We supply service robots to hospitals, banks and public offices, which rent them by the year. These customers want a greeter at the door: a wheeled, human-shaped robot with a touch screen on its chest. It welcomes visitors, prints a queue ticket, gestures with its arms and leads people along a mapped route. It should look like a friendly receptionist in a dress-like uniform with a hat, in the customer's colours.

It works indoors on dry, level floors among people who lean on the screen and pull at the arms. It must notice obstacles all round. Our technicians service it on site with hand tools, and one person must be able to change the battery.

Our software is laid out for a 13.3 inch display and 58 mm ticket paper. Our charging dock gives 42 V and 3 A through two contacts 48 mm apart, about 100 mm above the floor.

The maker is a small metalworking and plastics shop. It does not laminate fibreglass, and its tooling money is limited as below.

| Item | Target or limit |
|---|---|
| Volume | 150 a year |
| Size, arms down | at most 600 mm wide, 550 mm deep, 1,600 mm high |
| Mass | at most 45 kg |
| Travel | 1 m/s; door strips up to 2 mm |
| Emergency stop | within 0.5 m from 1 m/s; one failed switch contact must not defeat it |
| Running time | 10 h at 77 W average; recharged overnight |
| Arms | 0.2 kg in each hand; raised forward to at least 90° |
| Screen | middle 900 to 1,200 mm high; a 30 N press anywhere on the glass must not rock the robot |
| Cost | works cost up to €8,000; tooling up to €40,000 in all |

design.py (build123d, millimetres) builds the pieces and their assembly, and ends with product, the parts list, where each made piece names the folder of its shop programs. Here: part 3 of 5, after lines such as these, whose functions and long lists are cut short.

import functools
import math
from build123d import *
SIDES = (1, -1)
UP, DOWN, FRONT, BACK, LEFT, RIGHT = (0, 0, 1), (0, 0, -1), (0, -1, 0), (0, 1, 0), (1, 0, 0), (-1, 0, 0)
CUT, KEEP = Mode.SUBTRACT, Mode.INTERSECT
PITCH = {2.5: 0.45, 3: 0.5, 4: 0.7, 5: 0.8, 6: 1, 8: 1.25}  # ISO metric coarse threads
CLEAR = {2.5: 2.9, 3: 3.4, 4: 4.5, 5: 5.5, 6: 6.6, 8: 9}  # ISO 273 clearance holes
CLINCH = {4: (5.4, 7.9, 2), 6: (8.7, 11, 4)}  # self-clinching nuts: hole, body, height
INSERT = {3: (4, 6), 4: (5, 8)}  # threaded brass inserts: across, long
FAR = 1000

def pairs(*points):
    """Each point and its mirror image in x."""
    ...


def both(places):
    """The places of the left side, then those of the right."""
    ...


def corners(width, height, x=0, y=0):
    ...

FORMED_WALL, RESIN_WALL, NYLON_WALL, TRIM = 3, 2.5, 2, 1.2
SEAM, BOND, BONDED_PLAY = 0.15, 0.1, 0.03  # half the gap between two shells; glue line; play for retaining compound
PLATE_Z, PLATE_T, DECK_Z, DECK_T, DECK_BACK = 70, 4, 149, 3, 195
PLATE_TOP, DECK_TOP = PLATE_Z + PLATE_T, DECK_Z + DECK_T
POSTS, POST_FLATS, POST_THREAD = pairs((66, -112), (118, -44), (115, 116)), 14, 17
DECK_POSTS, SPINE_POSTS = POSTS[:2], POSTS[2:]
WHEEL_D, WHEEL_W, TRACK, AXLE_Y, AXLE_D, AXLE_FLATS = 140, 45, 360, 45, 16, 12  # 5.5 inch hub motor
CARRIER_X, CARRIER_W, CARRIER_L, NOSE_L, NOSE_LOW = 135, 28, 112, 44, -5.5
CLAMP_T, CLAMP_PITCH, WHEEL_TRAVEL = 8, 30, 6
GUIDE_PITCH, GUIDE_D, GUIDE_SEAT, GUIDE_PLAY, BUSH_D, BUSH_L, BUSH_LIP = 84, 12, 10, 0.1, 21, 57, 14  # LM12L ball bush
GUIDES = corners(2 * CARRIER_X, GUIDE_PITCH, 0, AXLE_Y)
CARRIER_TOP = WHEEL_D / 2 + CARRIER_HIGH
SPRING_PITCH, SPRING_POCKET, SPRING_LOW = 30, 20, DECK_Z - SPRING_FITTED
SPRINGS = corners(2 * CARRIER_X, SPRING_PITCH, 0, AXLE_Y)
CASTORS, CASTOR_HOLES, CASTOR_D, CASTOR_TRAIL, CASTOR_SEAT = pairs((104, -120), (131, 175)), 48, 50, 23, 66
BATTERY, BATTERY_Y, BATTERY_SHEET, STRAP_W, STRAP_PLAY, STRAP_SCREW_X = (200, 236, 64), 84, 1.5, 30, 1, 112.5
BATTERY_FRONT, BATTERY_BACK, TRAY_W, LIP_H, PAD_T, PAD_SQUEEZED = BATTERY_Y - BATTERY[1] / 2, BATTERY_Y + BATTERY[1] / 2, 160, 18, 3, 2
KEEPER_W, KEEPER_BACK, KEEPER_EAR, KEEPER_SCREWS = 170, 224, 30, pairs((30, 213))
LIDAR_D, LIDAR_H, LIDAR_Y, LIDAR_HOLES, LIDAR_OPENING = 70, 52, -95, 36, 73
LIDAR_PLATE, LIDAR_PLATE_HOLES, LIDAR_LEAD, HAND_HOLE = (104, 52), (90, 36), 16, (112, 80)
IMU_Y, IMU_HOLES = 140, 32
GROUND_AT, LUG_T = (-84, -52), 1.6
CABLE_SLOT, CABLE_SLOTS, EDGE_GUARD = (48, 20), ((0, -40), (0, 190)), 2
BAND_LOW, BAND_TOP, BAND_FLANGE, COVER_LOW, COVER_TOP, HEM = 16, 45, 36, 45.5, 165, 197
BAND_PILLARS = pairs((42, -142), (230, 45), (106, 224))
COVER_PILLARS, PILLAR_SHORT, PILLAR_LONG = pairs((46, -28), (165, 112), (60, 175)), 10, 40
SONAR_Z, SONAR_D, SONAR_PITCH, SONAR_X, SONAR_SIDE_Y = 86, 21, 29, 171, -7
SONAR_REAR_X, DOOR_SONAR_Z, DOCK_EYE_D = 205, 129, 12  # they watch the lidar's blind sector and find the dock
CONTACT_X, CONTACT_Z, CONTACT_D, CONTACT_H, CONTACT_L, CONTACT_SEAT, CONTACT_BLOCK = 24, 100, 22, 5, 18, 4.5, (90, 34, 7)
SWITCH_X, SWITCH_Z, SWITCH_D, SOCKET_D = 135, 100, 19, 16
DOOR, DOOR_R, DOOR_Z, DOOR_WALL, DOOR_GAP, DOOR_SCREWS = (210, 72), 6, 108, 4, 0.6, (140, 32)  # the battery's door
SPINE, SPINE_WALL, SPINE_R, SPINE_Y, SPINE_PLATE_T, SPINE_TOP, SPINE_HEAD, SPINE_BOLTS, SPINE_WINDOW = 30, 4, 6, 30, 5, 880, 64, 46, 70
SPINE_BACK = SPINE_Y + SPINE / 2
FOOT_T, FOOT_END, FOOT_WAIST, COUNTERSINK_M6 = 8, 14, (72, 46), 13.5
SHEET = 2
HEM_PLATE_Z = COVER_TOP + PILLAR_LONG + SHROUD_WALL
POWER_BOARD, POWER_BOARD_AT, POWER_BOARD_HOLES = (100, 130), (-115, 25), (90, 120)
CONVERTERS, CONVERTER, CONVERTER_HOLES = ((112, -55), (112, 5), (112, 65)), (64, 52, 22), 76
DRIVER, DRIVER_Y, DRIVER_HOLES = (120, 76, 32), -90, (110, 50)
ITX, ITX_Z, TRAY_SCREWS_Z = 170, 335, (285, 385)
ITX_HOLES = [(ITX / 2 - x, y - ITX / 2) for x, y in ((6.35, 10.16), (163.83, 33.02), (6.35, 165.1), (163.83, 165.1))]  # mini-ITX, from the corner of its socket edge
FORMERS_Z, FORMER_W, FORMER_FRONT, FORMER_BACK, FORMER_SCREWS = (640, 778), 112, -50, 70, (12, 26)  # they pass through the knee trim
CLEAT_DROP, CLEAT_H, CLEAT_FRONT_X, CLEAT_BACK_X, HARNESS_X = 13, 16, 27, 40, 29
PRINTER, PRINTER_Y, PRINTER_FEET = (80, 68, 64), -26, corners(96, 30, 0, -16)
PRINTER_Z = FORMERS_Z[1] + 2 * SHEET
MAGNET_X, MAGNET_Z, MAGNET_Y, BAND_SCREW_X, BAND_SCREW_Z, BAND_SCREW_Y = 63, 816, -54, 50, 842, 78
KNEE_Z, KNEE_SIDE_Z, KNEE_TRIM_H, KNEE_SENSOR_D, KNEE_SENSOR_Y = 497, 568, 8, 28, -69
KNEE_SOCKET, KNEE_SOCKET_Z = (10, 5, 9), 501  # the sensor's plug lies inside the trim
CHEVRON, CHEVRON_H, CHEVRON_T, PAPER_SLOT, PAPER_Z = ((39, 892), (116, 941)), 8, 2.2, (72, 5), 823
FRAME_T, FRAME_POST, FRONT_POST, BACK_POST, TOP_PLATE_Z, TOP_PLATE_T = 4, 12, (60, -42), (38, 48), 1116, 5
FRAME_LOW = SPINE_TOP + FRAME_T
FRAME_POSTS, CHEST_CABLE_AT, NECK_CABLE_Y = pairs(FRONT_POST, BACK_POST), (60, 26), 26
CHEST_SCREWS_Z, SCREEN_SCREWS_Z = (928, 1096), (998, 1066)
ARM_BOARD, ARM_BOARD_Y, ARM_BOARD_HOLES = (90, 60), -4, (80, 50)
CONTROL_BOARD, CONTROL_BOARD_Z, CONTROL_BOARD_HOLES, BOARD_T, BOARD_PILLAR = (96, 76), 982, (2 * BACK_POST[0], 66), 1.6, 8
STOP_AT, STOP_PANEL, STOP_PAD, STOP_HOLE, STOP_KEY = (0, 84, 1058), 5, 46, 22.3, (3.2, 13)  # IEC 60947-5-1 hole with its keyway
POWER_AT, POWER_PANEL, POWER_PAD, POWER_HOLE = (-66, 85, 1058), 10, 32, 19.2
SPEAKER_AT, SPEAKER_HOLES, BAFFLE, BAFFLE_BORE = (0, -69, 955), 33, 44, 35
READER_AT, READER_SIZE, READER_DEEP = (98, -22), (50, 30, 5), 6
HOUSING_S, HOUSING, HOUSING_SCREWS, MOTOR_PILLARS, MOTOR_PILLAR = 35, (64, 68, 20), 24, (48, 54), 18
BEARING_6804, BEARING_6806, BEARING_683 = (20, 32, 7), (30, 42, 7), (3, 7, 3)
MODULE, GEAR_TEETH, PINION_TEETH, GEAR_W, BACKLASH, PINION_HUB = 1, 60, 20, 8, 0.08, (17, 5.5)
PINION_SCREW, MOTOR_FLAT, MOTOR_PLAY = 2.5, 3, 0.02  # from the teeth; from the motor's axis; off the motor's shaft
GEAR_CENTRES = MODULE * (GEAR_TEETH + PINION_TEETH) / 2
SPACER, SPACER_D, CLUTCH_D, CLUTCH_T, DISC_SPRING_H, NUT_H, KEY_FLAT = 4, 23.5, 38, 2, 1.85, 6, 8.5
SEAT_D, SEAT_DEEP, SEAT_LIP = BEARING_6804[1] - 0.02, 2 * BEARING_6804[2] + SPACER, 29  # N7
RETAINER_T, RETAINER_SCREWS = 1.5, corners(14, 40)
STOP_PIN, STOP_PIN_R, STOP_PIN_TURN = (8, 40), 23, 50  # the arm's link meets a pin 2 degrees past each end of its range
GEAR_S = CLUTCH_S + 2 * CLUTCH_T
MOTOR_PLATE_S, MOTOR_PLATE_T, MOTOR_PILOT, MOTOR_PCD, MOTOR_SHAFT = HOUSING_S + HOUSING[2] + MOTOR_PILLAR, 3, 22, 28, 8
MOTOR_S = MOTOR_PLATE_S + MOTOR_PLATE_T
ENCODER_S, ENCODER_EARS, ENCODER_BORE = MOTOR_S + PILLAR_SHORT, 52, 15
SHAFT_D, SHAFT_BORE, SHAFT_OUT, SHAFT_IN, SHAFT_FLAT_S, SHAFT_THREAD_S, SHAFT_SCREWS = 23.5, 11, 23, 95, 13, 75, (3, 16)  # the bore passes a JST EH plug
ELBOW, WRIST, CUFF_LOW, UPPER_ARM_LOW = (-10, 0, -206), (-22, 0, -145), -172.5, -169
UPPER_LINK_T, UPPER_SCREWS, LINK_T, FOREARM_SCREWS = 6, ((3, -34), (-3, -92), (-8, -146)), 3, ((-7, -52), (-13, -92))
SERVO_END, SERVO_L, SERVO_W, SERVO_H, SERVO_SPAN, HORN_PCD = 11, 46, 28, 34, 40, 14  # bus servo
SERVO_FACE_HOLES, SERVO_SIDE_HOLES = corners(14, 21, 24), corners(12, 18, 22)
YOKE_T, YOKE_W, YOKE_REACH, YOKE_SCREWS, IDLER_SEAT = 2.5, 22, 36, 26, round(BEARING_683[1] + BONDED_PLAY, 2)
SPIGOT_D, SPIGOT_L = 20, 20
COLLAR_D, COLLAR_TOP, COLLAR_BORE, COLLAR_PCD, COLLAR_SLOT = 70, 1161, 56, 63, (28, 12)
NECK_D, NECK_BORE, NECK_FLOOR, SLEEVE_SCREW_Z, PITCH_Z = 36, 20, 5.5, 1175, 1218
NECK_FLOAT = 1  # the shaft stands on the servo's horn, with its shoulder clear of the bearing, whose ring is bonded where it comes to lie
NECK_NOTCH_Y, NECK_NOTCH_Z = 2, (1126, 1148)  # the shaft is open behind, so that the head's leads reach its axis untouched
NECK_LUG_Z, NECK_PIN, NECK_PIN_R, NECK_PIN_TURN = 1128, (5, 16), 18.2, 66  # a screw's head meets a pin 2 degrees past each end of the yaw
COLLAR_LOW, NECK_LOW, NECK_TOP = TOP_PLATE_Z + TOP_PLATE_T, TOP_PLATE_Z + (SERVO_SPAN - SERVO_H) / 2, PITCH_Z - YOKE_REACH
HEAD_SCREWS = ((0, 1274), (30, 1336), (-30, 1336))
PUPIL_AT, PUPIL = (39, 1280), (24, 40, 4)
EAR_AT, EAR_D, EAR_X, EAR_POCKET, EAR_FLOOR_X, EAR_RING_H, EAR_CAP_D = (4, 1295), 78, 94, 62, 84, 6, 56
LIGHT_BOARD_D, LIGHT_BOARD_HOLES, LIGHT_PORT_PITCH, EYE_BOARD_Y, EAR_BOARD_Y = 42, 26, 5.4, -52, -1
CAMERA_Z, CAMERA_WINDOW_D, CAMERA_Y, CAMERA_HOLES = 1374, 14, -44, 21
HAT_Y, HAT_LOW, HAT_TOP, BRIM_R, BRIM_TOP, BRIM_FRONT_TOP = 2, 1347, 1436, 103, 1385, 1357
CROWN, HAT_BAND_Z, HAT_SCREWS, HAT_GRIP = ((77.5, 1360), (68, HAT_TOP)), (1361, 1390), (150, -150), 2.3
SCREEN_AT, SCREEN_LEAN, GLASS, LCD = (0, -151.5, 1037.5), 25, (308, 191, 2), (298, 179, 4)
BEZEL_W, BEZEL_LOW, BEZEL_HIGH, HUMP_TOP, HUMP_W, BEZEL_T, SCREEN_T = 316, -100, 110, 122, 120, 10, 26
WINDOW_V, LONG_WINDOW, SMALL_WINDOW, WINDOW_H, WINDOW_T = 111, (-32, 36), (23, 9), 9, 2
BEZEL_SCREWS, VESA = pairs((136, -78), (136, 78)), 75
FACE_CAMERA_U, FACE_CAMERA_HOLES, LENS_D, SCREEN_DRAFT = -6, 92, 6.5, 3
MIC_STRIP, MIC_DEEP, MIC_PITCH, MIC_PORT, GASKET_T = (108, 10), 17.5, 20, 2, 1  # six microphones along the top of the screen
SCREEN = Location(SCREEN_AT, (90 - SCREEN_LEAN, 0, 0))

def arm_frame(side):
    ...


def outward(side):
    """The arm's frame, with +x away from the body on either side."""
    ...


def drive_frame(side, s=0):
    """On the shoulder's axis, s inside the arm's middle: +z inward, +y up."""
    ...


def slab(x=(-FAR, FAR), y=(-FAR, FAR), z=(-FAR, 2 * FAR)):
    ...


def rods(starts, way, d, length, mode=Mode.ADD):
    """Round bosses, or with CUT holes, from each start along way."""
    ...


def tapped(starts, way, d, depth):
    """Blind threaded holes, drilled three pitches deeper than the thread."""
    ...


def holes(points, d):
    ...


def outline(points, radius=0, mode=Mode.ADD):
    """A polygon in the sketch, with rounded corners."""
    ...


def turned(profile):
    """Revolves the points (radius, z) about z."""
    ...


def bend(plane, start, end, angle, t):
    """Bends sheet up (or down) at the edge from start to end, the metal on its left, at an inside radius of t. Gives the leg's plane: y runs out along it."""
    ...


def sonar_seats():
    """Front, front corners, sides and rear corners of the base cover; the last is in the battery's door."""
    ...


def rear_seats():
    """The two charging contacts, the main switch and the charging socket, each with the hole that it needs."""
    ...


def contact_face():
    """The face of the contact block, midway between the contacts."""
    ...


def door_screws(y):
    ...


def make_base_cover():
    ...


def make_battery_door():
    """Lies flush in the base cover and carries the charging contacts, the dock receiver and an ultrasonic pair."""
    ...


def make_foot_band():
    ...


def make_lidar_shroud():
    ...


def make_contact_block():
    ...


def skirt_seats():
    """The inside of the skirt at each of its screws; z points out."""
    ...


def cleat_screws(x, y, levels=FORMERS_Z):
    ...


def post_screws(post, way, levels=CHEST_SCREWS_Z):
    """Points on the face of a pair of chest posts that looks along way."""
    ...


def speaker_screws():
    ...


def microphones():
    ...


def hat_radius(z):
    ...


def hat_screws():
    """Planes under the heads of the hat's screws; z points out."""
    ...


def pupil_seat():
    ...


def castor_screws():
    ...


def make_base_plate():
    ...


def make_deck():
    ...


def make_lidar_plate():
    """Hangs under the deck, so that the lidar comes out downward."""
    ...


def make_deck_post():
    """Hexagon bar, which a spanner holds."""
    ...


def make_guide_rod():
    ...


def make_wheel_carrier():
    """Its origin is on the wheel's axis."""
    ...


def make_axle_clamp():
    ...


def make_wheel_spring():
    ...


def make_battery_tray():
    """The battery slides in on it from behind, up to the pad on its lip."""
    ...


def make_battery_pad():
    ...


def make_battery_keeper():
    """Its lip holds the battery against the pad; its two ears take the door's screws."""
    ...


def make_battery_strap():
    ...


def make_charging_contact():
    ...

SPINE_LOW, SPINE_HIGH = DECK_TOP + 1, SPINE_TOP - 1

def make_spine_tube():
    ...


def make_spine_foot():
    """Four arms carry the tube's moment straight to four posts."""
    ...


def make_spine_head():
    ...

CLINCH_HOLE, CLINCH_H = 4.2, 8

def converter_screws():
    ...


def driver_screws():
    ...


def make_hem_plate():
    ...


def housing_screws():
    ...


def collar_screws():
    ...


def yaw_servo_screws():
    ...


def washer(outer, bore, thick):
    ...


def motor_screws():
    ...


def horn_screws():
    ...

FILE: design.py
def make_yoke():
    """Serves both elbows and the head: the servo's horn is screwed to one leg, its idler bearing sits in the other."""
    t, half, edge, reach = YOKE_T, SERVO_SPAN / 2 - YOKE_T, YOKE_W / 2, YOKE_REACH - 2 * YOKE_T
    with BuildPart() as yoke:
        with BuildSketch():
            Rectangle(2 * half, YOKE_W)
            holes(pairs((YOKE_SCREWS / 2, 0)), CLEAR[3])
            holes([(0, 0)], 12)
        extrude(amount=t)
        for side in SIDES:
            with BuildSketch(bend(Plane.XY, (side * half, -side * edge), (side * half, side * edge), 90, t)):
                Rectangle(YOKE_W, reach, align=(Align.CENTER, Align.MIN))
                with Locations((0, reach)):
                    Circle(edge)
                    holes(*((horn_screws(), 2.7) if side > 0 else ([(0, 0)], IDLER_SEAT)))
            extrude(amount=t)
    return yoke.part


def make_forearm_link():
    (x, z) = FOREARM_SCREWS[-1]
    with BuildPart() as link:
        with BuildSketch():
            outline([(13.5, -12), (-13.5, -12), (-15, -45), (x - 9, z - 8), (x + 8, z - 8), (13.5, -34)], 3)
            holes([(b, -a) for a, b in SERVO_SIDE_HOLES], CLEAR[2.5])
            holes(FOREARM_SCREWS, CLEAR[3])
        extrude(amount=LINK_T)
    return link.part


def collar_bore():
    """From the top down: the 6806 seat, its shoulder, the room for the head's leads."""
    seat, deep, length = (BEARING_6806[1] + BONDED_PLAY) / 2, BEARING_6806[2], COLLAR_TOP - COLLAR_LOW
    return [(seat + 0.5, length), (seat, length - 0.5), (seat, length - deep), (seat - 1.8, length - deep), (seat - 1.8, length - deep - 4),
            (COLLAR_BORE / 2, length - deep - 4), (COLLAR_BORE / 2, 0)]


def make_neck_collar():
    """The white ring under the neck is the yaw bearing's housing."""
    r, length = COLLAR_D / 2, COLLAR_TOP - COLLAR_LOW
    with BuildPart() as collar:
        turned([(r, 0), (r, length - 0.5), (r - 0.5, length), *collar_bore()])
        add(slab(x=(-COLLAR_SLOT[0] / 2, COLLAR_SLOT[0] / 2), z=(-1, COLLAR_SLOT[1])), mode=CUT)
        tapped([(x, y, 0) for x, y in collar_screws()], UP, 3, 8)
    return collar.part


def neck_shaft_profile():
    seat, step, length = (BEARING_6806[0] - BONDED_PLAY) / 2, COLLAR_TOP - NECK_LOW, NECK_TOP - NECK_LOW
    return [(10.5, 0), (11, 0.5), (11, 3), (seat - 1, 3), (seat - 0.3, 3.7), (seat - 0.3, step - 9), (seat, step - 8),
            (seat, step + NECK_FLOAT), (NECK_D / 2, step + NECK_FLOAT), (NECK_D / 2, length - 0.5), (NECK_D / 2 - 0.5, length)]


def make_neck_shaft():
    length = NECK_TOP - NECK_LOW
    with BuildPart() as shaft:
        turned([(0, 0), *neck_shaft_profile(), (NECK_BORE / 2, length), (NECK_BORE / 2, NECK_FLOOR), (0, NECK_FLOOR)])
        rods([(x, y, 0) for x, y in horn_screws()], UP, 2.7, NECK_FLOOR, CUT)
        add(slab(y=(NECK_NOTCH_Y, FAR), z=[z - NECK_LOW for z in NECK_NOTCH_Z]), mode=CUT)
        rods([(0, 0, NECK_LUG_Z - NECK_LOW)], FRONT, 4, NECK_D, CUT)
        rods([(0, 0, SLEEVE_SCREW_Z - NECK_LOW)], BACK, 3, NECK_D, CUT)
        tapped(pairs((YOKE_SCREWS / 2, 0, length)), DOWN, 3, 8)
    return shaft.part


def make_head_frame():
    """Its origin is level with the pitch axis."""
    wide = HEAD_SCREWS[1][1] - PITCH_Z
    with BuildPart() as frame:
        with BuildSketch():
            right = [(14, 11), (18, 60), (38, wide - 10), (38, wide + 10)]
            outline(right + [(-x, y) for x, y in right[::-1]], 3)
            holes([(b, a) for a, b in SERVO_SIDE_HOLES], CLEAR[2.5])
            holes([(x, z - PITCH_Z) for x, z in HEAD_SCREWS], CLEAR[3])
            holes([(0, 98)], 26)
        extrude(amount=LINK_T)
    return frame.part


# ---------------------------------------------------------------- circuit boards, bare

def bare_board(size, screws):
    with BuildPart() as board:
        with BuildSketch():
            Rectangle(*size)
            holes(screws, 3.2)
        extrude(amount=BOARD_T)
    return board.part


def make_power_board():
    return bare_board(POWER_BOARD, corners(*POWER_BOARD_HOLES))


def make_control_board():
    return bare_board(CONTROL_BOARD, corners(*CONTROL_BOARD_HOLES))


def make_light_board():
    with BuildPart() as board:
        with BuildSketch():
            Circle(LIGHT_BOARD_D / 2)
            holes(pairs((LIGHT_BOARD_HOLES / 2, 0)), 2.4)
        extrude(amount=BOARD_T)
    return board.part


# ---------------------------------------------------------------- bought parts

HEADS = {"ISO4762": {2.5: (4.5, 2.5, 2), 3: (5.5, 3, 2.5), 4: (7, 4, 3), 5: (8.5, 5, 4), 6: (10, 6, 5)},
         "ISO7380": {2.5: (4.7, 1.4, 1.5), 3: (5.7, 1.65, 2), 4: (7.6, 2.2, 2.5), 5: (9.5, 2.75, 3), 6: (10.5, 3.3, 4)},
         "ISO7045": {3: (5.6, 2.4, 0)}, "TAPPING": {2.2: (4.2, 1.83, 0), 2.9: (5.5, 2.41, 0), 3.5: (6.6, 2.9, 0)}}  # across, high, key


def hexagon(flats, z, height, mode=Mode.ADD, turn=0):
    with BuildSketch(Plane.XY.offset(z), mode=Mode.PRIVATE) as section:
        RegularPolygon(flats / 2, 6, major_radius=False, rotation=turn)
    extrude(section.sketch, height, dir=UP, mode=mode)


def make_screw(kind, d, length):
    across, high, key = HEADS[kind][d]
    r, a = d / 2, across / 2
    tip = [(0.1 * d, -length), (r, 0.8 * d - length)] if kind == "TAPPING" else [(r - 0.11 * d, -length), (r, 0.11 * d - length)]
    crown = {"ISO4762": [(a, 0.9 * high), (0.9 * a, high)], "ISO7380": [(a, 0.15 * high), (0.9 * a, 0.4 * high), (0.7 * a, 0.75 * high), (0.42 * a, high)],
             **dict.fromkeys(("ISO7045", "TAPPING"), [(a, 0.57 * high), (0.65 * a, high)])}[kind]
    with BuildPart() as screw:
        turned([(0, -length), *tip, (r, 0), (a, 0), *crown, (0, high)])
        if key:
            hexagon(key, 0.45 * high, high, CUT)
        else:
            add([slab((-0.5 * a, 0.5 * a), (-0.12 * a, 0.12 * a), (0.3 * high, high)), slab((-0.12 * a, 0.12 * a), (-0.5 * a, 0.5 * a), (0.3 * high, high))], mode=CUT)
    return screw.part


def make_countersunk_screw(d, length):
    """ISO 10642; z = 0 is the top of its head."""
    r, a = d / 2, 1.12 * d
    with BuildPart() as screw:
        turned([(0, -length), (r - 0.11 * d, -length), (r, 0.11 * d - length), (r, r - a), (a, 0), (0, 0)])
        hexagon(HEADS["ISO7380"][d][2], -0.4 * d, d, CUT)
    return screw.part


def make_set_screw():
    with BuildPart() as screw:
        turned([(0, -5), (1.15, -5), (1.5, -4.65), (1.5, 0), (0, 0)])
        hexagon(1.5, -2, 2, CUT)
    return screw.part


def make_idler_screw():
    with BuildPart() as screw:
        turned([(0, -10), (1.2, -10), (1.5, -9.7), (1.5, 0), (2.1, 0), (2.1, 0.3), (2.8, 0.3), (2.8, 1), (1.8, 1.7), (0, 1.7)])
        hexagon(2, 0.7, 2, CUT)
    return screw.part


def make_nut(d, flats, height, z=0):
    with BuildPart() as nut:
        hexagon(flats, z, height)
        rods([(0, 0, z)], UP, d, height, CUT)
    return nut.part


PILLAR_FLATS, PILLAR_STUD = {3: 5.5, 4: 7}, {3: 6, 4: 8}


def pillar_depth(d, length):
    return min(2 * d, length - 2)


def make_pillar(d, length):
    flats, stud, pitch = PILLAR_FLATS[d], PILLAR_STUD[d], PITCH[d]
    with BuildPart() as pillar:
        turned([(0, 0), (0.51 * flats, 0), (0.59 * flats, 0.08 * flats), (0.59 * flats, length - 0.08 * flats), (0.51 * flats, length), (0, length)])
        hexagon(flats, 0, length, KEEP, 30)
        turned([(0, 0), (d / 2 - 0.65 * pitch, 0), (d / 2 - 0.65 * pitch, -1.5 * pitch), (d / 2, -1.5 * pitch), (d / 2, 0.6 * pitch - stud), (d / 2 - 0.6 * pitch, -stud), (0, -stud)])
        rods([(0, 0, length)], DOWN, d, pillar_depth(d, length), CUT)
    return pillar.part


def make_clinch_standoff():
    with BuildPart() as standoff:
        turned([(1.5, 0), (CLINCH_HOLE / 2, 0), (CLINCH_HOLE / 2, CLINCH_H), (1.5, CLINCH_H)])
    return standoff.part


def make_clinch_nut(d):
    shank, body, height = CLINCH[d]
    with BuildPart() as nut:
        turned([(d / 2, -0.9), (shank / 2, -0.9), (shank / 2, 0), (body / 2, 0), (body / 2, height), (d / 2, height)])
    return nut.part


def make_insert(d):
    across, length = INSERT[d]
    with BuildPart() as insert:
        turned([(d / 2, 0), (across / 2, 0), (across / 2, -length), (d / 2, -length)])
    return insert.part


def make_dowel(d, length):
    """ISO 2338"""
    with BuildPart() as pin:
        Cylinder(d / 2, length, align=(Align.CENTER, Align.CENTER, Align.MIN))
        chamfer(pin.edges().filter_by(GeomType.CIRCLE), d / 10)
    return pin.part


def make_stop_pin():
    r, length = STOP_PIN[0] / 2, STOP_PIN[1]
    with BuildPart() as pin:
        turned([(0, 0), (r - 0.4, 0), (r, 1.6), (r, length), (0, length)])
        fillet(pin.edges().sort_by(Axis.Z)[-1], 0.6)
    return pin.part


def make_bearing_inner(size):
    bore, outer, width = size
    return washer(bore + 0.317 * (outer - bore), bore, width)


def make_bearing_outer(size):
    bore, outer, width = size
    return washer(outer, bore + 0.35 * (outer - bore), width)


def make_ball_bush():
    r, bore, groove = BUSH_D / 2, GUIDE_D / 2 + 0.02, (BUSH_L - 46) / 2
    half = [(bore, 0), (r - 0.42, 0), (r, 0.42), (r, groove), (10, groove), (10, groove + 1.3), (r, groove + 1.3)]
    with BuildPart() as bush:
        turned(half + [(x, BUSH_L - z) for x, z in half[::-1]])
    return bush.part


def make_disc_spring():
    with BuildPart() as spring:
        turned([(10.2, 0), (20, DISC_SPRING_H - 1), (20, DISC_SPRING_H), (10.2, 1)])
    return spring.part


def make_ring_nut():
    with BuildPart() as nut:
        turned([(10, 0), (14, 0), (16, 1), (16, NUT_H), (10, NUT_H)])
        with PolarLocations(16, 4):
            Box(4, 4, 3 * NUT_H, mode=CUT)
    return nut.part


def make_magnet():
    with BuildPart() as magnet:
        turned([(0, 0), (4.85, 0), (5, 0.2), (5, 2.8), (4.85, 3), (0, 3)])
    return magnet.part


def make_grommet(size, panel):
    hole, bore, flange = (d / 2 for d in size)
    with BuildPart() as grommet:
        turned([(bore, -2), (flange, -2), (flange, 0), (hole, 0), (hole, panel), (flange, panel), (flange, panel + 2), (bore, panel + 2)])
        fillet([e for e in grommet.edges().filter_by(GeomType.CIRCLE) if abs(e.arc_center.Z - panel / 2) > panel / 2 + 1], 0.8)
    return grommet.part


def make_push_in_grommet(size, panel):
    hole, bore, flange = (d / 2 for d in size)
    with BuildPart() as grommet:
        turned([(bore, -2.5), (hole - 0.5, -2.5), (hole + 0.8, -0.5), (hole + 0.8, 0), (hole, 0), (hole, panel), (flange, panel), (flange, panel + 2), (bore, panel + 2)])
        fillet(grommet.edges().group_by(Axis.Z)[-1], 0.8)
    return grommet.part


def make_deck_grommet():
    with BuildPart() as grommet:
        for grow, low, high in ((2 * EDGE_GUARD, -1.5, 0), (EDGE_GUARD, 0, DECK_T), (2 * EDGE_GUARD, DECK_T, DECK_T + 1.5)):
            with BuildSketch(Plane.XY.offset(low)):
                SlotOverall(*(size + 2 * grow for size in CABLE_SLOT))
                SlotOverall(*CABLE_SLOT, mode=CUT)
            extrude(amount=high - low)
    return grommet.part


def make_ring_terminal(d):
    r = d / 2 + 2
    with BuildPart() as lug:
        with BuildSketch():
            outline([(-r, r), (-r, -r), (r, -r), (r + 4, -1.6), (r + 4, 1.6), (r, r)], 1.5)
            Circle(d / 2 + 0.15, mode=CUT)
        extrude(amount=LUG_T)
        rods([(r + 3, 0, 2.1)], LEFT, 4.2, 7)
        rods([(r + 4, 0, 2.1)], LEFT, 2.6, 7, CUT)
    return lug.part


def make_lamp():
    with BuildPart() as lamp:
        turned([(0, 0), (2.9, 0), (2.9, 1), (2.5, 1), (2.5, 6.1), (2.2, 7.3), (1.3, 8.2), (0, 8.6)])
        add(slab((-1.5, 1.5), (-0.25, 0.25), (-4, 0)))
    return lamp.part


HUB_INNER = TRACK / 2 - CARRIER_X + CARRIER_W / 2 + 1  # from the wheel's middle to the axle's end


def make_hub_stator():
    with BuildPart() as stator:
        turned([(3.5, -HUB_INNER), (AXLE_D / 2 - 1, -HUB_INNER), (AXLE_D / 2, 1 - HUB_INNER), (AXLE_D / 2, -13), (44, -13), (44, 13), (AXLE_D / 2, 13),
                (AXLE_D / 2, 19), (0, 19), (0, -14), (3.5, -14)])
        add([slab(y=(side * AXLE_FLATS / 2, side * 20), z=(-FAR, CARRIER_W + 1.2 - HUB_INNER)) for side in SIDES], mode=CUT)
    return stator.part


def make_hub_wheel():
    r, w, bore = WHEEL_D / 2, WHEEL_W / 2, AXLE_D / 2 + 0.05
    with BuildPart() as wheel:
        turned([(bore, -w), (18, -w), (21, 3 - w), (52, 3 - w), (54, -w), (r, -w), (r, w), (54, w), (52, w - 3), (21, w - 3), (18, w), (0, w),
                (0, 19.1), (bore, 19.1), (bore, 13.5), (44.5, 13.5), (44.5, -13.5), (bore, -13.5)])
        fillet(wheel.edges().filter_by(GeomType.CIRCLE).filter_by(lambda e: e.radius > r - 0.1), 8)
    return wheel.part


def make_castor_plate():
    with BuildPart() as plate:
        with BuildSketch():
            RectangleRounded(60, 60, 5)
            holes(corners(CASTOR_HOLES, CASTOR_HOLES), 6.2)
        extrude(amount=-2)
        turned([(0, -2), (14.4, -2), (18.4, -5.6), (4, -5.6), (4, -12.2), (5.8, -12.2), (3.6, -14), (0, -14)])
    return plate.part


CASTOR_AXLE = (-CASTOR_TRAIL, 0, CASTOR_D / 2 - PLATE_Z)


def make_castor_fork():
    x, _, z = CASTOR_AXLE
    with BuildPart() as fork:
        with BuildSketch(Plane.XZ):
            outline([(20, -10), (-20, -10), (x - 8, z + 2), (x - 5, z - 7), (x + 5, z - 7), (20, -18)], 2)
        extrude(amount=14.5, both=True)
        add(slab(y=(-12.5, 12.5), z=(-FAR, -12)), mode=CUT)
        turned([(0, -10), (20, -10), (18.4, -5.8), (0, -5.8)])
        rods([(0, 0, 0)], DOWN, 8.2, 13, CUT)
        rods([(x, -14.5, z)], BACK, 6, 29)
        rods([(x, -18, z), (x, 14.5, z)], BACK, 10, 3.5)
    return fork.part


def make_castor_wheel():
    x, _, z = CASTOR_AXLE
    with BuildPart() as wheel:
        rods([(x, -10, z)], BACK, CASTOR_D, 20)
        fillet(wheel.edges().filter_by(GeomType.CIRCLE), 3.2)
        rods([(x, -12.3, z)], BACK, 14.8, 24.6)
        rods([(x, -15, z)], BACK, 6.2, 30, CUT)
    return wheel.part


def make_gearbox():
    with BuildPart() as gearbox:
        turned([(4.1, 2.5), (MOTOR_PILOT / 2, 2.5), (MOTOR_PILOT / 2, 0), (17.6, 0), (18, -0.4), (18, -39.1), (17.6, -39.5), (0, -39.5), (0, -7), (4.1, -7)])
        rods([(x, y + GEAR_CENTRES, 0) for x, y in motor_screws()], DOWN, 3, 7, CUT)
    return gearbox.part


def make_gear_motor():
    with BuildPart() as motor:
        turned([(0, -39.5), (17.9, -39.5), (17.9, -95.5), (17, -96.5), (5.7, -96.5), (5.7, -98.5), (0, -98.5)])
        add([slab((side * 11.55, side * 12.05), (-1.6, 1.6), (-102.5, -96)) for side in SIDES])
    return motor.part


def make_gear_motor_shaft():
    r = (MOTOR_SHAFT - MOTOR_PLAY) / 2
    with BuildPart() as shaft:
        turned([(0, -7), (r, -7), (r, 19.6), (r - 0.4, 20), (0, 20)])
        add(slab(x=(MOTOR_FLAT - MOTOR_PLAY, 10), z=(5, 21)), mode=CUT)
    return shaft.part


def make_encoder_case():
    with BuildPart() as case:
        with BuildSketch():
            SlotCenterToCenter(ENCODER_EARS, 8)
            holes(pairs((ENCODER_EARS / 2, 0)), 3.2)
        extrude(amount=2)
        rods([(0, 0, 0)], UP, 34, 8)
        add(slab((-6, 6), (14, 22), (1, 7)))
        rods([(0, 0, 0)], UP, 21.2, 8, CUT)
    return case.part


def make_servo_case():
    half = SERVO_H / 2
    with BuildPart() as case:
        with BuildSketch(Plane.XY.offset(-half)):
            with Locations((SERVO_L / 2 - SERVO_END, 0)):
                RectangleRounded(SERVO_L, SERVO_W, 3)
        extrude(amount=SERVO_H)
        rods([(0, 0, -half)], DOWN, 4.2, SERVO_SPAN / 2 - half)
        rods([(0, 0, -SERVO_SPAN / 2)], UP, 3, 9, CUT)
        rods([(0, 0, half)], DOWN, 8.2, 6, CUT)
        rods([(x, y, half) for x, y in SERVO_FACE_HOLES], DOWN, 2.5, 6, CUT)
        for side in SIDES:
            rods([(x, side * SERVO_W / 2, z) for x, z in SERVO_SIDE_HOLES], (0, -side, 0), 2.5, 5, CUT)
        add(slab((SERVO_L - SERVO_END - 4, FAR), (-3, 3), (-10, 10)), mode=CUT)  # two keyed sockets
    return case.part


def make_servo_horn():
    low = SERVO_H / 2 + 0.2
    with BuildPart() as horn:
        turned([(0, low - 6), (4, low - 6), (4, low), (10, low), (10, SERVO_SPAN / 2), (0, SERVO_SPAN / 2)])
        rods([(x, y, low) for x, y in horn_screws()], UP, 2.5, 3, CUT)
    return horn.part


def boxed(size, ears=None, screws=(), ear_t=0, screw_d=0, radius=3):
    """A cased unit on z = 0, with a flange and its screw holes."""
    with BuildPart() as unit:
        with BuildSketch():
            RectangleRounded(*size[:2], radius)
        extrude(amount=size[2])
        if ears:
            with BuildSketch():
                RectangleRounded(*ears, 2)
                holes(screws, screw_d)
            extrude(amount=ear_t)
    return unit.part


def make_battery():
    with BuildPart() as battery:
        add(boxed(BATTERY, radius=6))
        fillet(battery.faces().sort_by(Axis.Z)[-1].edges(), 3)
        add(slab((-10, 10), (0, BATTERY[1] / 2 + 8), (42, 52)))  # XT60 socket
    return battery.part

def make_wheel_driver():
    with BuildPart() as driver:
        add(boxed((DRIVER[0] - 22, *DRIVER[1:]), DRIVER[:2], corners(*DRIVER_HOLES), 3, CLEAR[3]))
        with Locations((0, -8, DRIVER[2])):
            with GridLocations(8, 0, 11, 1):
                Box(4, 52, 12, mode=CUT)
    return driver.part


def make_converter():
    with BuildPart() as converter:
        add(boxed(CONVERTER, (CONVERTER_HOLES + 10, 16), pairs((CONVERTER_HOLES / 2, 0)), 3, CLEAR[3]))
        with Locations((0, 0, CONVERTER[2])):
            with GridLocations(0, 6, 1, 8):
                Box(CONVERTER[0], 3, 10, mode=CUT)
    return converter.part


def make_lidar():
    r = LIDAR_D / 2
    with BuildPart() as lidar:
        turned([(0, 0), (r, 0), (r, 18), (r - 2, 19), (r - 2, 22), (r - 1, 23), (r - 3, 40), (r - 1, 41), (r - 1, LIDAR_H - 3), (r - 4, LIDAR_H), (0, LIDAR_H)])
        rods([(x, y, 0) for x, y in corners(LIDAR_HOLES, LIDAR_HOLES)], UP, 3, 7, CUT)
    return lidar.part


def make_attitude_sensor():
    return boxed((24, 24, 8), (IMU_HOLES + 8, 10), pairs((IMU_HOLES / 2, 0)), 2, CLEAR[3])


def make_sonar_pair():
    """z = 0 is the cover's outer face."""
    with BuildPart() as pair:
        with BuildSketch(Plane.XY.offset(-13)):
            SlotCenterToCenter(SONAR_PITCH, SONAR_D + 3)
        extrude(amount=7.5)
        rods(pairs((SONAR_PITCH / 2, 0, -6)), UP, SONAR_D - 2 * BOND, 6.8)
        fillet(pair.edges().group_by(Axis.Z)[-1], 0.8)
        rods(pairs((SONAR_PITCH / 2, 0, 0.4)), UP, SONAR_D - 6, 1, CUT)
    return pair.part


def make_dock_receiver():
    """z = 0 is the contact block's face."""
    r = DOCK_EYE_D / 2
    with BuildPart() as receiver:
        turned([(0, -14), (r, -14), (r, 0), (r + 1.5, 0), (r + 1.5, 0.8), (r - 1, 1.5), (0, 1.5)])
    return receiver.part


def make_knee_sensor():
    with BuildPart() as sensor:
        turned([(0, 0), (KNEE_SENSOR_D / 2, 0), (KNEE_SENSOR_D / 2, 2), (KNEE_SENSOR_D / 2 - 2, 3.5), (0, 4)])
        with Locations((0, KNEE_SOCKET_Z - KNEE_Z)):
            Box(*KNEE_SOCKET, align=(Align.CENTER, Align.CENTER, Align.MAX))
    return sensor.part


def computer(size, screws, blocks):
    """A bought board with its sink and sockets, each as a range in x, a range in y and a height."""
    with BuildPart() as board:
        add(bare_board(size, screws))
        add([slab(x, y, (BOARD_T, BOARD_T + height)) for x, y, height in blocks])
    return board.part


def make_navigation_computer():
    fins = [((x, x + 2), (-35, 35), 26) for x in range(-36, 36, 7)]
    return computer((ITX, ITX), ITX_HOLES, [((-36, 36), (-35, 35), 6), *fins, ((-70, 70), (-85, -62), 24), ((50, 56), (-40, 35), 22), ((-70, -48), (-30, 50), 4)])


def make_interaction_computer():
    return computer(ARM_BOARD, corners(*ARM_BOARD_HOLES), [((-18, 18), (-16, 16), 10), ((-32, -16), (18, 30), 13), ((-12, 2), (18, 30), 13), ((6, 32), (22, 30), 6)])


def make_printer():
    with BuildPart() as printer:
        add(boxed(PRINTER))
        with BuildSketch():
            with Locations((0, -16 - PRINTER_Y)):
                RectangleRounded(106, 42, 3)
            holes([(x, y - PRINTER_Y) for x, y in PRINTER_FEET], CLEAR[4])
        extrude(amount=2)
        add(slab((-31, 31), (-FAR, 6 - PRINTER[1] / 2), (PAPER_Z - PRINTER_Z - 1.5, PAPER_Z - PRINTER_Z + 1.5)), mode=CUT)  # for 58 mm paper
    return printer.part


def make_display():
    with BuildPart() as display:
        Box(*GLASS, align=(Align.CENTER, Align.CENTER, Align.MAX))
        with Locations((0, 0, -GLASS[2])):
            Box(*LCD, align=(Align.CENTER, Align.CENTER, Align.MAX))
        add(slab((-60, 60), (-60, -30), (-GLASS[2] - LCD[2] - 5, -GLASS[2])))  # its driver and sockets
    return display.part


def make_face_camera():
    """Its lenses reach up to the windows: colour behind the small one, infrared behind the long one."""
    with BuildPart() as camera:
        add(boxed((FACE_CAMERA_HOLES - 12, 8, 5), (FACE_CAMERA_HOLES + 7, 8), pairs((FACE_CAMERA_HOLES / 2, 0)), BOARD_T, 2.4, 1.5))
        rods(pairs((SMALL_WINDOW[0] - FACE_CAMERA_U, 0, 0)), DOWN, LENS_D, BEZEL_T - WINDOW_T - 0.4)
    return camera.part


def make_card_reader():
    return boxed(READER_SIZE)


def make_head_camera():
    with BuildPart() as camera:
        with BuildSketch():
            Rectangle(CAMERA_HOLES + 6, 22)
            holes(pairs((CAMERA_HOLES / 2, 0)), 2.4)
        extrude(amount=-BOARD_T)
        rods([(0, 0, 0)], UP, 11, 19)
        add(slab((-5, 5), (-9, -4), (-6, -BOARD_T)))
    return camera.part


def make_microphone_array():
    """Each microphone listens through its own hole in the strip."""
    with BuildPart() as array:
        add(boxed((*MIC_STRIP, 1), radius=1))
        with Locations(*level(microphones(), 1.5)):
            Box(4, 3, 1)
        rods(level(microphones(), 0), UP, 0.8, 1, CUT)
    return array.part


def make_speaker():
    with BuildPart() as speaker:
        with BuildSketch():
            RectangleRounded(40, 40, 3.4)
            holes(corners(SPEAKER_HOLES, SPEAKER_HOLES), 3.2)
        extrude(amount=-0.8)
        turned([(0, -18.8), (14, -18.8), (15, -16.8), (15, -10.8), (14, -8.8), (16.5, -8.8), (18, -0.8), (0, -0.8)])
        add(Solid.make_cone(5, 16, 6, Plane.XY.offset(-6)), mode=CUT)
    return speaker.part


def panel_part(d, head, high, thread, deep):
    """A switch or socket for a round hole; z = 0 is the panel's face."""
    with BuildPart() as body:
        turned([(0, high - 0.3), (0.33 * head, high - 0.3), (0.33 * head, high), (head / 2 - 1, high), (head / 2, high - 1), (head / 2, 0), (d / 2, 0),
                (d / 2, -thread), (d / 2 - 1, -thread), (d / 2 - 1, -deep), (0, -deep)])
        add([slab((side * 4 - 0.3, side * 4 + 0.3), (-1.5, 1.5), (-deep - 7, -deep)) for side in SIDES])
    return body.part


def make_stop_body():
    with BuildPart() as body:
        turned([(0, -13), (11, -13), (11, 0), (14.75, 0), (14.75, 10), (13.75, 11), (9.2, 11), (9.2, 5), (0, 5)])
        add(slab((0.1 - STOP_KEY[0] / 2, STOP_KEY[0] / 2 - 0.1), (0, STOP_KEY[1] - 0.3), (-1.5, 0)))
    return body.part


def make_stop_head():
    with BuildPart() as head:
        turned([(0, 10.2), (9.1, 10.2), (9.1, 20), (20, 20), (20, 39), (0, 39)])
        fillet(head.edges().group_by(Axis.Z)[-1], 9.5)
    return head.part


def make_stop_nut():
    with BuildPart() as nut:
        with BuildSketch(Plane.XY.offset(-2)):
            Circle(14.5)
            with PolarLocations(14.5, 12):
                Circle(1.45, mode=CUT)
            Circle(11, mode=CUT)
        extrude(amount=-6)
    return nut.part


def make_stop_contacts():
    with BuildPart() as contacts:
        add(slab((-14.75, 14.75), (-14.75, 14.75), (-19, -13)))
        add([slab((side * 0.15, side * 9.85), (-19, 19), (-47, -19)) for side in SIDES])
    return contacts.part


# ---------------------------------------------------------------- where things sit

def facing(points, way, frame=Location()):
    """Places at the points of a frame, with z along way."""
    return [frame * Location(Plane(Vector(point), z_dir=way)) for point in points]


def level(points, z):
    return [(x, y, z) for x, y in points]


def seat(origin, x, z):
    return Location(Plane(origin, x, z))


FLIP = Rot(0, 180, 0)
HEM_BOARDS_Z = HEM_PLATE_Z + CLINCH_H
TRAY = seat((0, SPINE_BACK, ITX_Z), RIGHT, BACK)
CONTROL = seat((0, BACK_POST[1] + FRAME_POST / 2 + BOARD_PILLAR, CONTROL_BOARD_Z), RIGHT, BACK)
YAW_SERVO = Location((0, 0, TOP_PLATE_Z - SERVO_H / 2), (0, 0, -90))
PITCH_SERVO = seat((0, 0, PITCH_Z), UP, LEFT)
STOP, POWER, SPEAKER = seat(STOP_AT, RIGHT, BACK), seat(POWER_AT, RIGHT, BACK), seat(SPEAKER_AT, LEFT, FRONT)
HEAD_CAMERA = seat((0, CAMERA_Y, CAMERA_Z), LEFT, FRONT)
FACE_CAMERA = SCREEN * Pos(FACE_CAMERA_U, WINDOW_V, -BEZEL_T) * FLIP


def hub(side):
    return seat((side * TRACK / 2, AXLE_Y, WHEEL_D / 2), (0, side, 0), (side, 0, 0))


def castor(x, y):
    return Location((x, y, PLATE_Z), (0, 0, -90))


def motor_frame(side):
    return drive_frame(side, MOTOR_S) * Pos(0, -GEAR_CENTRES) * Rot(180, 0, 0)


def pinion_frame(side, s=GEAR_S):
    """Turned by half a tooth, into mesh."""
    return drive_frame(side, s) * Pos(0, -GEAR_CENTRES) * Rot(0, 0, 180 / PINION_TEETH)


def elbow_frame(side):
    return arm_frame(side) * Pos(side * ELBOW[0], 0, ELBOW[2])


def elbow_servo(side):
    return outward(side) * seat(ELBOW, DOWN, LEFT)


def elbow_yoke(side):
    return outward(side) * Pos(ELBOW[0], 0, ELBOW[2] + YOKE_REACH) * Rot(180, 0, 0)


def ear(side, x):
    return seat((side * x, *EAR_AT), (0, side, 0), (side, 0, 0))


def ear_board(side):
    return seat((side * EAR_FLOOR_X, EAR_BOARD_Y, EAR_AT[1]), UP, (side, 0, 0))


def contact_lugs():
    """Behind the door, on each contact's stud, with the barrel outward."""
    return [Location(at.offset(-DOOR_WALL + 0.2)) * Rot(0, 0, 90 + 90 * side) * Rot(180, 0, 0) for (at, d), side in zip(rear_seats(), SIDES)]


def eye_board(side):
    return seat((side * PUPIL_AT[0], EYE_BOARD_Y + BOARD_T, PUPIL_AT[1]), UP, FRONT)


def pupil_frame(side):
    (x, y, z), (a, b, c) = pupil_seat().origin, pupil_seat().z_dir
    return seat((side * x, y, z), Vector(UP).cross(Vector(side * a, b, c)), (side * a, b, c))


def camera_window_frame():
    (r0, z0), (r1, z1) = CROWN
    return seat((0, HAT_Y - hat_radius(CAMERA_Z) - TRIM - 2 * BOND, CAMERA_Z), LEFT, (0, z0 - z1, r0 - r1))


def pivot_servos():
    """The three servos that swing in a yoke: left elbow, right elbow, head."""
    return [*map(elbow_servo, SIDES), PITCH_SERVO]


CLINCHED = {  # what runs in a self-clinching nut: its grip, and the sheets that hold the nuts
    "Castor screw": (2 + PLATE_T, ["Base plate-1"]), "Cover pillar": (DECK_T, ["Deck-1"]), "Door screw": (4 + SHEET, ["Battery keeper-1"]),
    "Skirt screw": (FORMED_WALL + 0.3 + SHEET, ["Hem plate-1"]), "Printer screw": (2 + 2 * SHEET, ["Former-2"]), "Hip back screw": (4 + SHEET, ["Former-1", "Former-2"]),
    "Waist band screw": (4 + SHEET, ["Printer bracket-1"]), "Screen bracket screw": (FRAME_POST + SHEET, ["Screen bracket-1"]),
    "VESA screw": (2 * RESIN_WALL + SHEET, ["Screen bracket-1"]), "Lidar plate screw": (2 * DECK_T, ["Deck-1"])}

BONDED = {  # the screws in resin that service undoes run in brass inserts: their grip, and the shell that holds the inserts
    "Chest front screw": (FRAME_POST, "Chest front-1"), "Bezel screw": (3, "Screen bezel-1"), "Head screw": (3 + LINK_T, "Face shell-1"), "Hat screw": (HAT_GRIP, "Head back-1")}


@functools.cache
def fasteners():
    """For each set of screws, nuts or standoffs: the standard part and its places."""
    frame_top = TOP_PLATE_Z + TOP_PLATE_T
    hem_boards, arm_board = corners(*POWER_BOARD_HOLES, *POWER_BOARD_AT), corners(*ARM_BOARD_HOLES, 0, ARM_BOARD_Y)
    light_screws = pairs((LIGHT_BOARD_HOLES / 2, 0, 0))
    on_drives = lambda points, s: both(lambda side: facing(level(points, s), UP, drive_frame(side)))
    behind = lambda frame, points, y: both(lambda side: facing([(side * x, y, z) for x, z in points], BACK, frame(side)))
    screws = {
        "Castor screw": ("ISO7380 M6x10", facing(level(castor_screws(), PLATE_Z - 2), DOWN)),
        "Axle screw": ("ISO4762 M5x20", both(lambda side: facing([(side * CARRIER_X, AXLE_Y + k * CLAMP_PITCH / 2, (WHEEL_D - AXLE_FLATS) / 2 - CLAMP_T) for k in SIDES], DOWN))),
        "Post foot screw": ("ISO7380 M6x16", facing(level(POSTS, PLATE_Z), DOWN)),
        "Deck screw": ("ISO7380 M6x16", facing(level(DECK_POSTS, DECK_TOP), UP)),
        "Spine screw": ("ISO10642 M6x25", facing(level(SPINE_POSTS, DECK_TOP + FOOT_T), UP)),
        "Strap screw": ("ISO7380 M4x8", facing(pairs((STRAP_SCREW_X, BATTERY_Y, PLATE_TOP + 2 * BATTERY_SHEET)), UP)),
        "Keeper screw": ("ISO7380 M4x6", facing(level(KEEPER_SCREWS, PLATE_TOP + SHEET), UP)),
        "Door screw": ("ISO7380 M4x8", facing(door_screws(KEEPER_BACK + 4), BACK)),
        "Driver screw": ("ISO7380 M3x8", facing(level(driver_screws(), HEM_BOARDS_Z + 3), UP)),
        "Ground screw": ("ISO7380 M4x6", facing(level([GROUND_AT], PLATE_TOP + LUG_T), UP)),
        "Lidar screw": ("ISO7380 M3x8", facing(level(corners(LIDAR_HOLES, LIDAR_HOLES, 0, LIDAR_Y), DECK_Z - DECK_T), DOWN)),
        "Lidar plate screw": ("ISO7380 M4x10", facing(level(corners(*LIDAR_PLATE_HOLES, 0, LIDAR_Y), DECK_Z - DECK_T), DOWN)),
        "Attitude sensor screw": ("ISO7380 M3x6", facing(pairs((IMU_HOLES / 2, IMU_Y, DECK_TOP + 2)), UP)),
        "Foot band pillar": ("PILLAR M4x25", facing(level(BAND_PILLARS, PLATE_Z), DOWN)),
        "Foot band screw": ("ISO7380 M4x8", facing(level(BAND_PILLARS, BAND_TOP - FORMED_WALL), DOWN)),
        "Cover pillar": (f"PILLAR M4x{PILLAR_SHORT}", facing(level(COVER_PILLARS, DECK_TOP), UP)),
        "Shroud pillar": (f"PILLAR M4x{PILLAR_LONG}", facing(level(COVER_PILLARS, COVER_TOP), UP)),
        "Hem plate screw": ("ISO7380 M4x10", facing(level(COVER_PILLARS, HEM_PLATE_Z + SHEET), UP)),
        "Hem standoff": ("STANDOFF M3x8", facing(level(hem_boards + converter_screws() + driver_screws(), HEM_PLATE_Z), UP)),
        "Power board screw": ("ISO7380 M3x6", facing(level(hem_boards, HEM_BOARDS_Z + BOARD_T), UP)),
        "Converter screw": ("ISO7380 M3x8", facing(level(converter_screws(), HEM_BOARDS_Z + 3), UP)),
        "Tray standoff": ("STANDOFF M3x8", facing(level(ITX_HOLES, 0), UP, TRAY)),
        "Tray screw": ("ISO7380 M4x8", facing([(0, SPINE_BACK + SHEET, z) for z in TRAY_SCREWS_Z], BACK)),
        "Navigation computer screw": ("ISO7380 M3x6", facing(level(ITX_HOLES, CLINCH_H + BOARD_T), UP, TRAY)),
        "Skirt screw": ("ISO7380 M4x8", [Location(at.offset(FORMED_WALL)) for at in skirt_seats()]),
        "Former screw": ("ISO7380 M4x8", facing([(0, SPINE_BACK + SHEET, z - drop) for z in FORMERS_Z for drop in FORMER_SCREWS], BACK)),
        "Printer screw": ("ISO7380 M4x8", facing(level(PRINTER_FEET, PRINTER_Z + 2), UP)),
        "Hip front screw": ("TAPPING 3.5x13", facing(cleat_screws(CLEAT_FRONT_X, FORMER_FRONT + SHEET), BACK)),
        "Hip back screw": ("ISO7380 M4x8", facing(cleat_screws(CLEAT_BACK_X, FORMER_BACK + 4), BACK)),
        "Waist band screw": ("ISO7380 M4x8", facing(pairs((BAND_SCREW_X, BAND_SCREW_Y + 4, BAND_SCREW_Z)), BACK)),
        "Chest post screw": ("ISO4762 M5x12", facing(level(FRAME_POSTS, SPINE_TOP), DOWN)),
        "Waist plate screw": ("ISO4762 M5x10", facing(level(corners(SPINE_BOLTS, SPINE_BOLTS, 0, SPINE_Y), FRAME_LOW), UP)),
        "Top plate screw": ("ISO4762 M5x12", facing(level(FRAME_POSTS, frame_top), UP)),
        "Interaction computer pillar": (f"PILLAR M3x{BOARD_PILLAR}", facing(level(arm_board, FRAME_LOW), UP)),
        "Interaction computer screw": ("ISO7380 M3x6", facing(level(arm_board, FRAME_LOW + BOARD_PILLAR + BOARD_T), UP)),
        "Control board pillar": (f"PILLAR M3x{BOARD_PILLAR}", facing(level(corners(*CONTROL_BOARD_HOLES), -BOARD_PILLAR), UP, CONTROL)),
        "Control board screw": ("ISO7380 M3x6", facing(level(corners(*CONTROL_BOARD_HOLES), BOARD_T), UP, CONTROL)),
        "Housing screw": ("ISO7380 M4x12", facing(level(housing_screws(), frame_top), UP)),
        "Retainer screw": ("ISO7380 M3x6", both(lambda side: facing(level(RETAINER_SCREWS, HOUSING_S - RETAINER_T), DOWN, drive_frame(side)))),
        "Motor pillar": (f"PILLAR M4x{MOTOR_PILLAR}", on_drives(corners(*MOTOR_PILLARS), MOTOR_PLATE_S - MOTOR_PILLAR)),
        "Motor plate screw": ("ISO7380 M4x8", on_drives(corners(*MOTOR_PILLARS), MOTOR_S)),
        "Motor screw": ("ISO7380 M3x8", both(lambda side: facing(level(motor_screws(), MOTOR_PLATE_S), DOWN, drive_frame(side)))),
        "Pinion screw": ("ISO4026 M3x5", both(lambda side: facing([(MOTOR_FLAT - MOTOR_PLAY + 5, 0, -PINION_SCREW)], LEFT, pinion_frame(side)))),
        "Encoder pillar": (f"PILLAR M3x{PILLAR_SHORT}", on_drives(pairs((ENCODER_EARS / 2, 0)), MOTOR_S)),
        "Encoder screw": ("ISO7380 M3x6", on_drives(pairs((ENCODER_EARS / 2, 0)), ENCODER_S + 2)),
        "Yaw servo screw": ("ISO4762 M2.5x8", facing(level(yaw_servo_screws(), frame_top), UP)),
        "Collar screw": ("ISO4762 M3x10", facing(level(collar_screws(), TOP_PLATE_Z), DOWN)),
        "Neck shaft screw": ("ISO4762 M2.5x8", facing(level(horn_screws(), NECK_LOW + NECK_FLOOR), UP)),
        "Neck stop screw": ("ISO4762 M4x6", facing([(0, -neck_shaft_profile()[4][0], NECK_LUG_Z)], FRONT)),
        "Chest front screw": ("ISO7380 M4x20", facing(post_screws(FRONT_POST, 1), BACK)),
        "Chest back screw": ("ISO7380 M4x12", facing([(x, y + 4, z) for x, y, z in post_screws(BACK_POST, 1)], BACK)),
        "Speaker screw": ("TAPPING 2.9x6.5", facing([(x, y + 0.8, z) for x, y, z in speaker_screws()], BACK)),
        "Screen bracket screw": ("ISO4762 M4x16", facing(post_screws(FRONT_POST, 1, SCREEN_SCREWS_Z), BACK)),
        "VESA screw": ("ISO7380 M4x10", facing(level(corners(VESA, VESA), 2 * RESIN_WALL - SCREEN_T), UP, SCREEN)),
        "Bezel screw": ("ISO7380 M3x8", facing(level(BEZEL_SCREWS, -BEZEL_T - 11), DOWN, SCREEN)),
        "Face camera screw": ("TAPPING 2.2x6.5", facing(pairs((FACE_CAMERA_HOLES / 2, 0, BOARD_T)), UP, FACE_CAMERA)),
        "Shoulder screw": ("ISO7380 M5x12", both(lambda side: facing([(x, -UPPER_LINK_T / 2, 0) for x in SHAFT_SCREWS], FRONT, outward(side)))),
        "Yoke screw": ("ISO7380 M3x8", [at for yoke in (*map(elbow_yoke, SIDES), Pos(0, 0, NECK_TOP)) for at in facing(pairs((YOKE_SCREWS / 2, 0, YOKE_T)), UP, yoke)]),
        "Horn screw": ("ISO7380 M2.5x5", [at for servo in pivot_servos() for at in facing(level(horn_screws(), SERVO_SPAN / 2 + YOKE_T), UP, servo)]),
        "Upper arm screw": ("TAPPING 2.9x19", behind(arm_frame, UPPER_SCREWS, UPPER_LINK_T / 2 + 3)),
        "Forearm link screw": ("ISO4762 M2.5x6", behind(elbow_frame, [(b, -a) for a, b in SERVO_SIDE_HOLES], SERVO_W / 2 + LINK_T)),
        "Forearm screw": ("TAPPING 2.9x16", behind(elbow_frame, FOREARM_SCREWS, SERVO_W / 2 + LINK_T + 3)),
        "Hand screw": ("TAPPING 2.9x13", behind(elbow_frame, [(WRIST[0], WRIST[2] + SPIGOT_L / 2)], SPIGOT_D / 2 + 3)),
        "Sleeve screw": ("ISO7380 M3x8", facing([(0, NECK_D / 2 + 3, SLEEVE_SCREW_Z)], BACK)),
        "Head frame screw": ("ISO4762 M2.5x6", facing([(b, SERVO_W / 2 + LINK_T, PITCH_Z + a) for a, b in SERVO_SIDE_HOLES], BACK)),
        "Head camera screw": ("TAPPING 2.2x6.5", facing(pairs((CAMERA_HOLES / 2, 0, -BOARD_T)), DOWN, HEAD_CAMERA)),
        "Eye board screw": ("TAPPING 2.2x6.5", both(lambda side: facing(light_screws, DOWN, eye_board(side)))),
        "Ear board screw": ("TAPPING 2.2x6.5", both(lambda side: facing(light_screws, UP, ear_board(side) * Pos(0, 0, BOARD_T)))),
        "Head screw": ("ISO7380 M3x12", facing([(x, SERVO_W / 2 + LINK_T + 3, z) for x, z in HEAD_SCREWS], BACK)),
        "Hat screw": ("ISO7045 M3x8", [Location(at) for at in hat_screws()]),
    }
    beyond = lambda name, grip, turn: [at * Pos(0, 0, -grip) * turn for at in screws[name][1]]
    stem, size = (lambda name: name.rpartition(" ")[0]), (lambda name: int(sizes_of(screws[name][0])[1]))
    return (screws | {f"{stem(name)} nut": (f"CLINCH M{size(name)}", beyond(name, grip, FLIP)) for name, (grip, sheets) in CLINCHED.items()}
            | {f"{stem(name)} insert": (f"INSERT M{size(name)}x{INSERT[size(name)][1]}", beyond(name, grip, Pos())) for name, (grip, shell) in BONDED.items()})


def sizes_of(standard):
    """The kind, diameter and length in a standard part's name."""
    kind, size = standard.split()
    d, _, length = size.lstrip("M").partition("x")
    return kind, float(d), float(length or 0)


@functools.cache
def make_fastener(standard):
    kind, d, length = sizes_of(standard)
    special = {"PILLAR": lambda: make_pillar(d, length), "STANDOFF": make_clinch_standoff, "CLINCH": lambda: make_clinch_nut(d), "ISO4026": make_set_screw,
               "ISO10642": lambda: make_countersunk_screw(d, length), "INSERT": lambda: make_insert(d)}
    return special[kind]() if kind in special else make_screw(kind, d, length)


def fitted(name):
    standard, places = fasteners()[name]
    return [place * make_fastener(standard) for place in places]


def copies(part, places):
    return [place * part for place in places]


if __name__ == "__main__":
    contact_seats, (switch_seat, socket_seat) = [at for at, d in rear_seats()[:2]], (at for at, d in rear_seats()[2:])
    castors, servos = [castor(x, y) for x, y in CASTORS], [*pivot_servos(), YAW_SERVO]
    on_shafts = lambda *places: both(lambda side: [drive_frame(side, s) for s in places])
    bearing_seats = on_shafts(HOUSING_S, HOUSING_S + SEAT_DEEP - BEARING_6804[2])
    idlers = [servo * Pos(0, 0, -SERVO_SPAN / 2 - BEARING_683[2]) for servo in pivot_servos()]
    neck_bearing, behind_panel = Pos(0, 0, COLLAR_TOP - BEARING_6806[2]), lambda t: Pos(0, 0, 2 - t)  # the nuts are drawn for a panel of 2
    button = panel_part(SWITCH_D, 22, 2.3, 16, 30)
    assembly = Compound(children=[
        Pos(0, 0, PLATE_Z) * make_base_plate(),  # Base plate-1
        *copies(make_castor_plate(), castors),  # Castor plate
        *copies(make_castor_fork(), castors),  # Castor fork
        *copies(make_castor_wheel(), castors),  # Castor wheel
        *copies(make_hub_stator(), map(hub, SIDES)),  # Hub motor stator
        *copies(make_hub_wheel(), map(hub, SIDES)),  # Hub motor wheel
        *copies(make_wheel_carrier(), [Pos(side * CARRIER_X, AXLE_Y, WHEEL_D / 2) for side in SIDES]),  # Wheel carrier
        *copies(make_axle_clamp(), [Pos(side * CARRIER_X, AXLE_Y, (WHEEL_D - AXLE_FLATS) / 2 - CLAMP_T) for side in SIDES]),  # Axle clamp
        *copies(make_ball_bush(), map(Pos, level(GUIDES, CARRIER_TOP - BUSH_L))),  # Guide bush
        *copies(make_guide_rod(), map(Pos, level(GUIDES, PLATE_TOP))),  # Guide rod
        *copies(make_wheel_spring(), map(Pos, level(SPRINGS, SPRING_LOW))),  # Wheel spring
        *copies(make_deck_post(), map(Pos, level(POSTS, PLATE_TOP))),  # Deck post
        Pos(0, BATTERY_Y, PLATE_TOP) * make_battery_tray(),  # Battery tray-1
        seat((0, BATTERY_FRONT - PAD_SQUEEZED, PLATE_TOP + 2 * BATTERY_SHEET + LIP_H / 2), LEFT, BACK) * make_battery_pad(),  # Battery pad-1
        Pos(0, BATTERY_Y, PLATE_TOP + BATTERY_SHEET) * make_battery(),  # Battery-1
        Pos(0, BATTERY_Y, PLATE_TOP + BATTERY_SHEET + BATTERY[2] + STRAP_PLAY) * make_battery_strap(),  # Battery strap-1
        Pos(0, 0, PLATE_TOP) * make_battery_keeper(),  # Battery keeper-1
        Pos(*GROUND_AT, PLATE_TOP) * make_ring_terminal(4),  # Ground terminal-1
        Pos(0, 0, DECK_Z) * make_deck(),  # Deck-1
        Pos(*CABLE_SLOTS[0], DECK_Z) * make_deck_grommet(),  # Deck grommet-1
        Pos(0, LIDAR_Y, DECK_Z - DECK_T) * make_lidar_plate(),  # Lidar plate-1
        Pos(0, LIDAR_Y, DECK_Z) * make_lidar(),  # Lidar-1
        Pos(0, IMU_Y, DECK_TOP) * make_attitude_sensor(),  # Attitude sensor-1
        Pos(0, SPINE_Y, DECK_TOP) * make_spine_foot(),  # Spine foot-1
        Pos(0, SPINE_Y, SPINE_LOW) * make_spine_tube(),  # Spine tube-1
        Pos(0, SPINE_Y, SPINE_TOP - SPINE_PLATE_T) * make_spine_head(),  # Spine head-1
        Pos() * make_base_cover(),  # Base cover-1
        Pos() * make_battery_door(),  # Battery door-1
        Pos() * make_foot_band(),  # Foot band-1
        Pos() * make_lidar_shroud(),  # Lidar shroud-1
        *copies(make_sonar_pair(), map(Location, sonar_seats())),  # Ultrasonic pair
        Pos() * make_contact_block(),  # Contact block-1
        Location(contact_face()) * make_dock_receiver(),  # Dock receiver-1
        *copies(make_charging_contact(), [Location(at.offset(CONTACT_SEAT)) for at in contact_seats]),  # Charging contact
        *copies(make_ring_terminal(6), contact_lugs()),  # Contact terminal
        *copies(make_nut(6, 10, 5.2), [at * Pos(0, 0, LUG_T) for at in contact_lugs()]),  # Contact nut
        Location(switch_seat) * button,  # Main switch-1
        Location(switch_seat) * behind_panel(FORMED_WALL + 0.3) * make_nut(SWITCH_D, 22, 3, -5),  # Main switch nut-1
        Location(socket_seat) * panel_part(SOCKET_D, 19, 6, 11, 14),  # Charging socket-1
        Location(socket_seat) * behind_panel(FORMED_WALL + 0.3) * make_nut(SOCKET_D, 18, 2, -4),  # Charging socket nut-1
        Pos(0, 0, HEM_PLATE_Z) * make_hem_plate(),  # Hem plate-1
        Pos(*POWER_BOARD_AT, HEM_BOARDS_Z) * make_power_board(),  # Power board-1
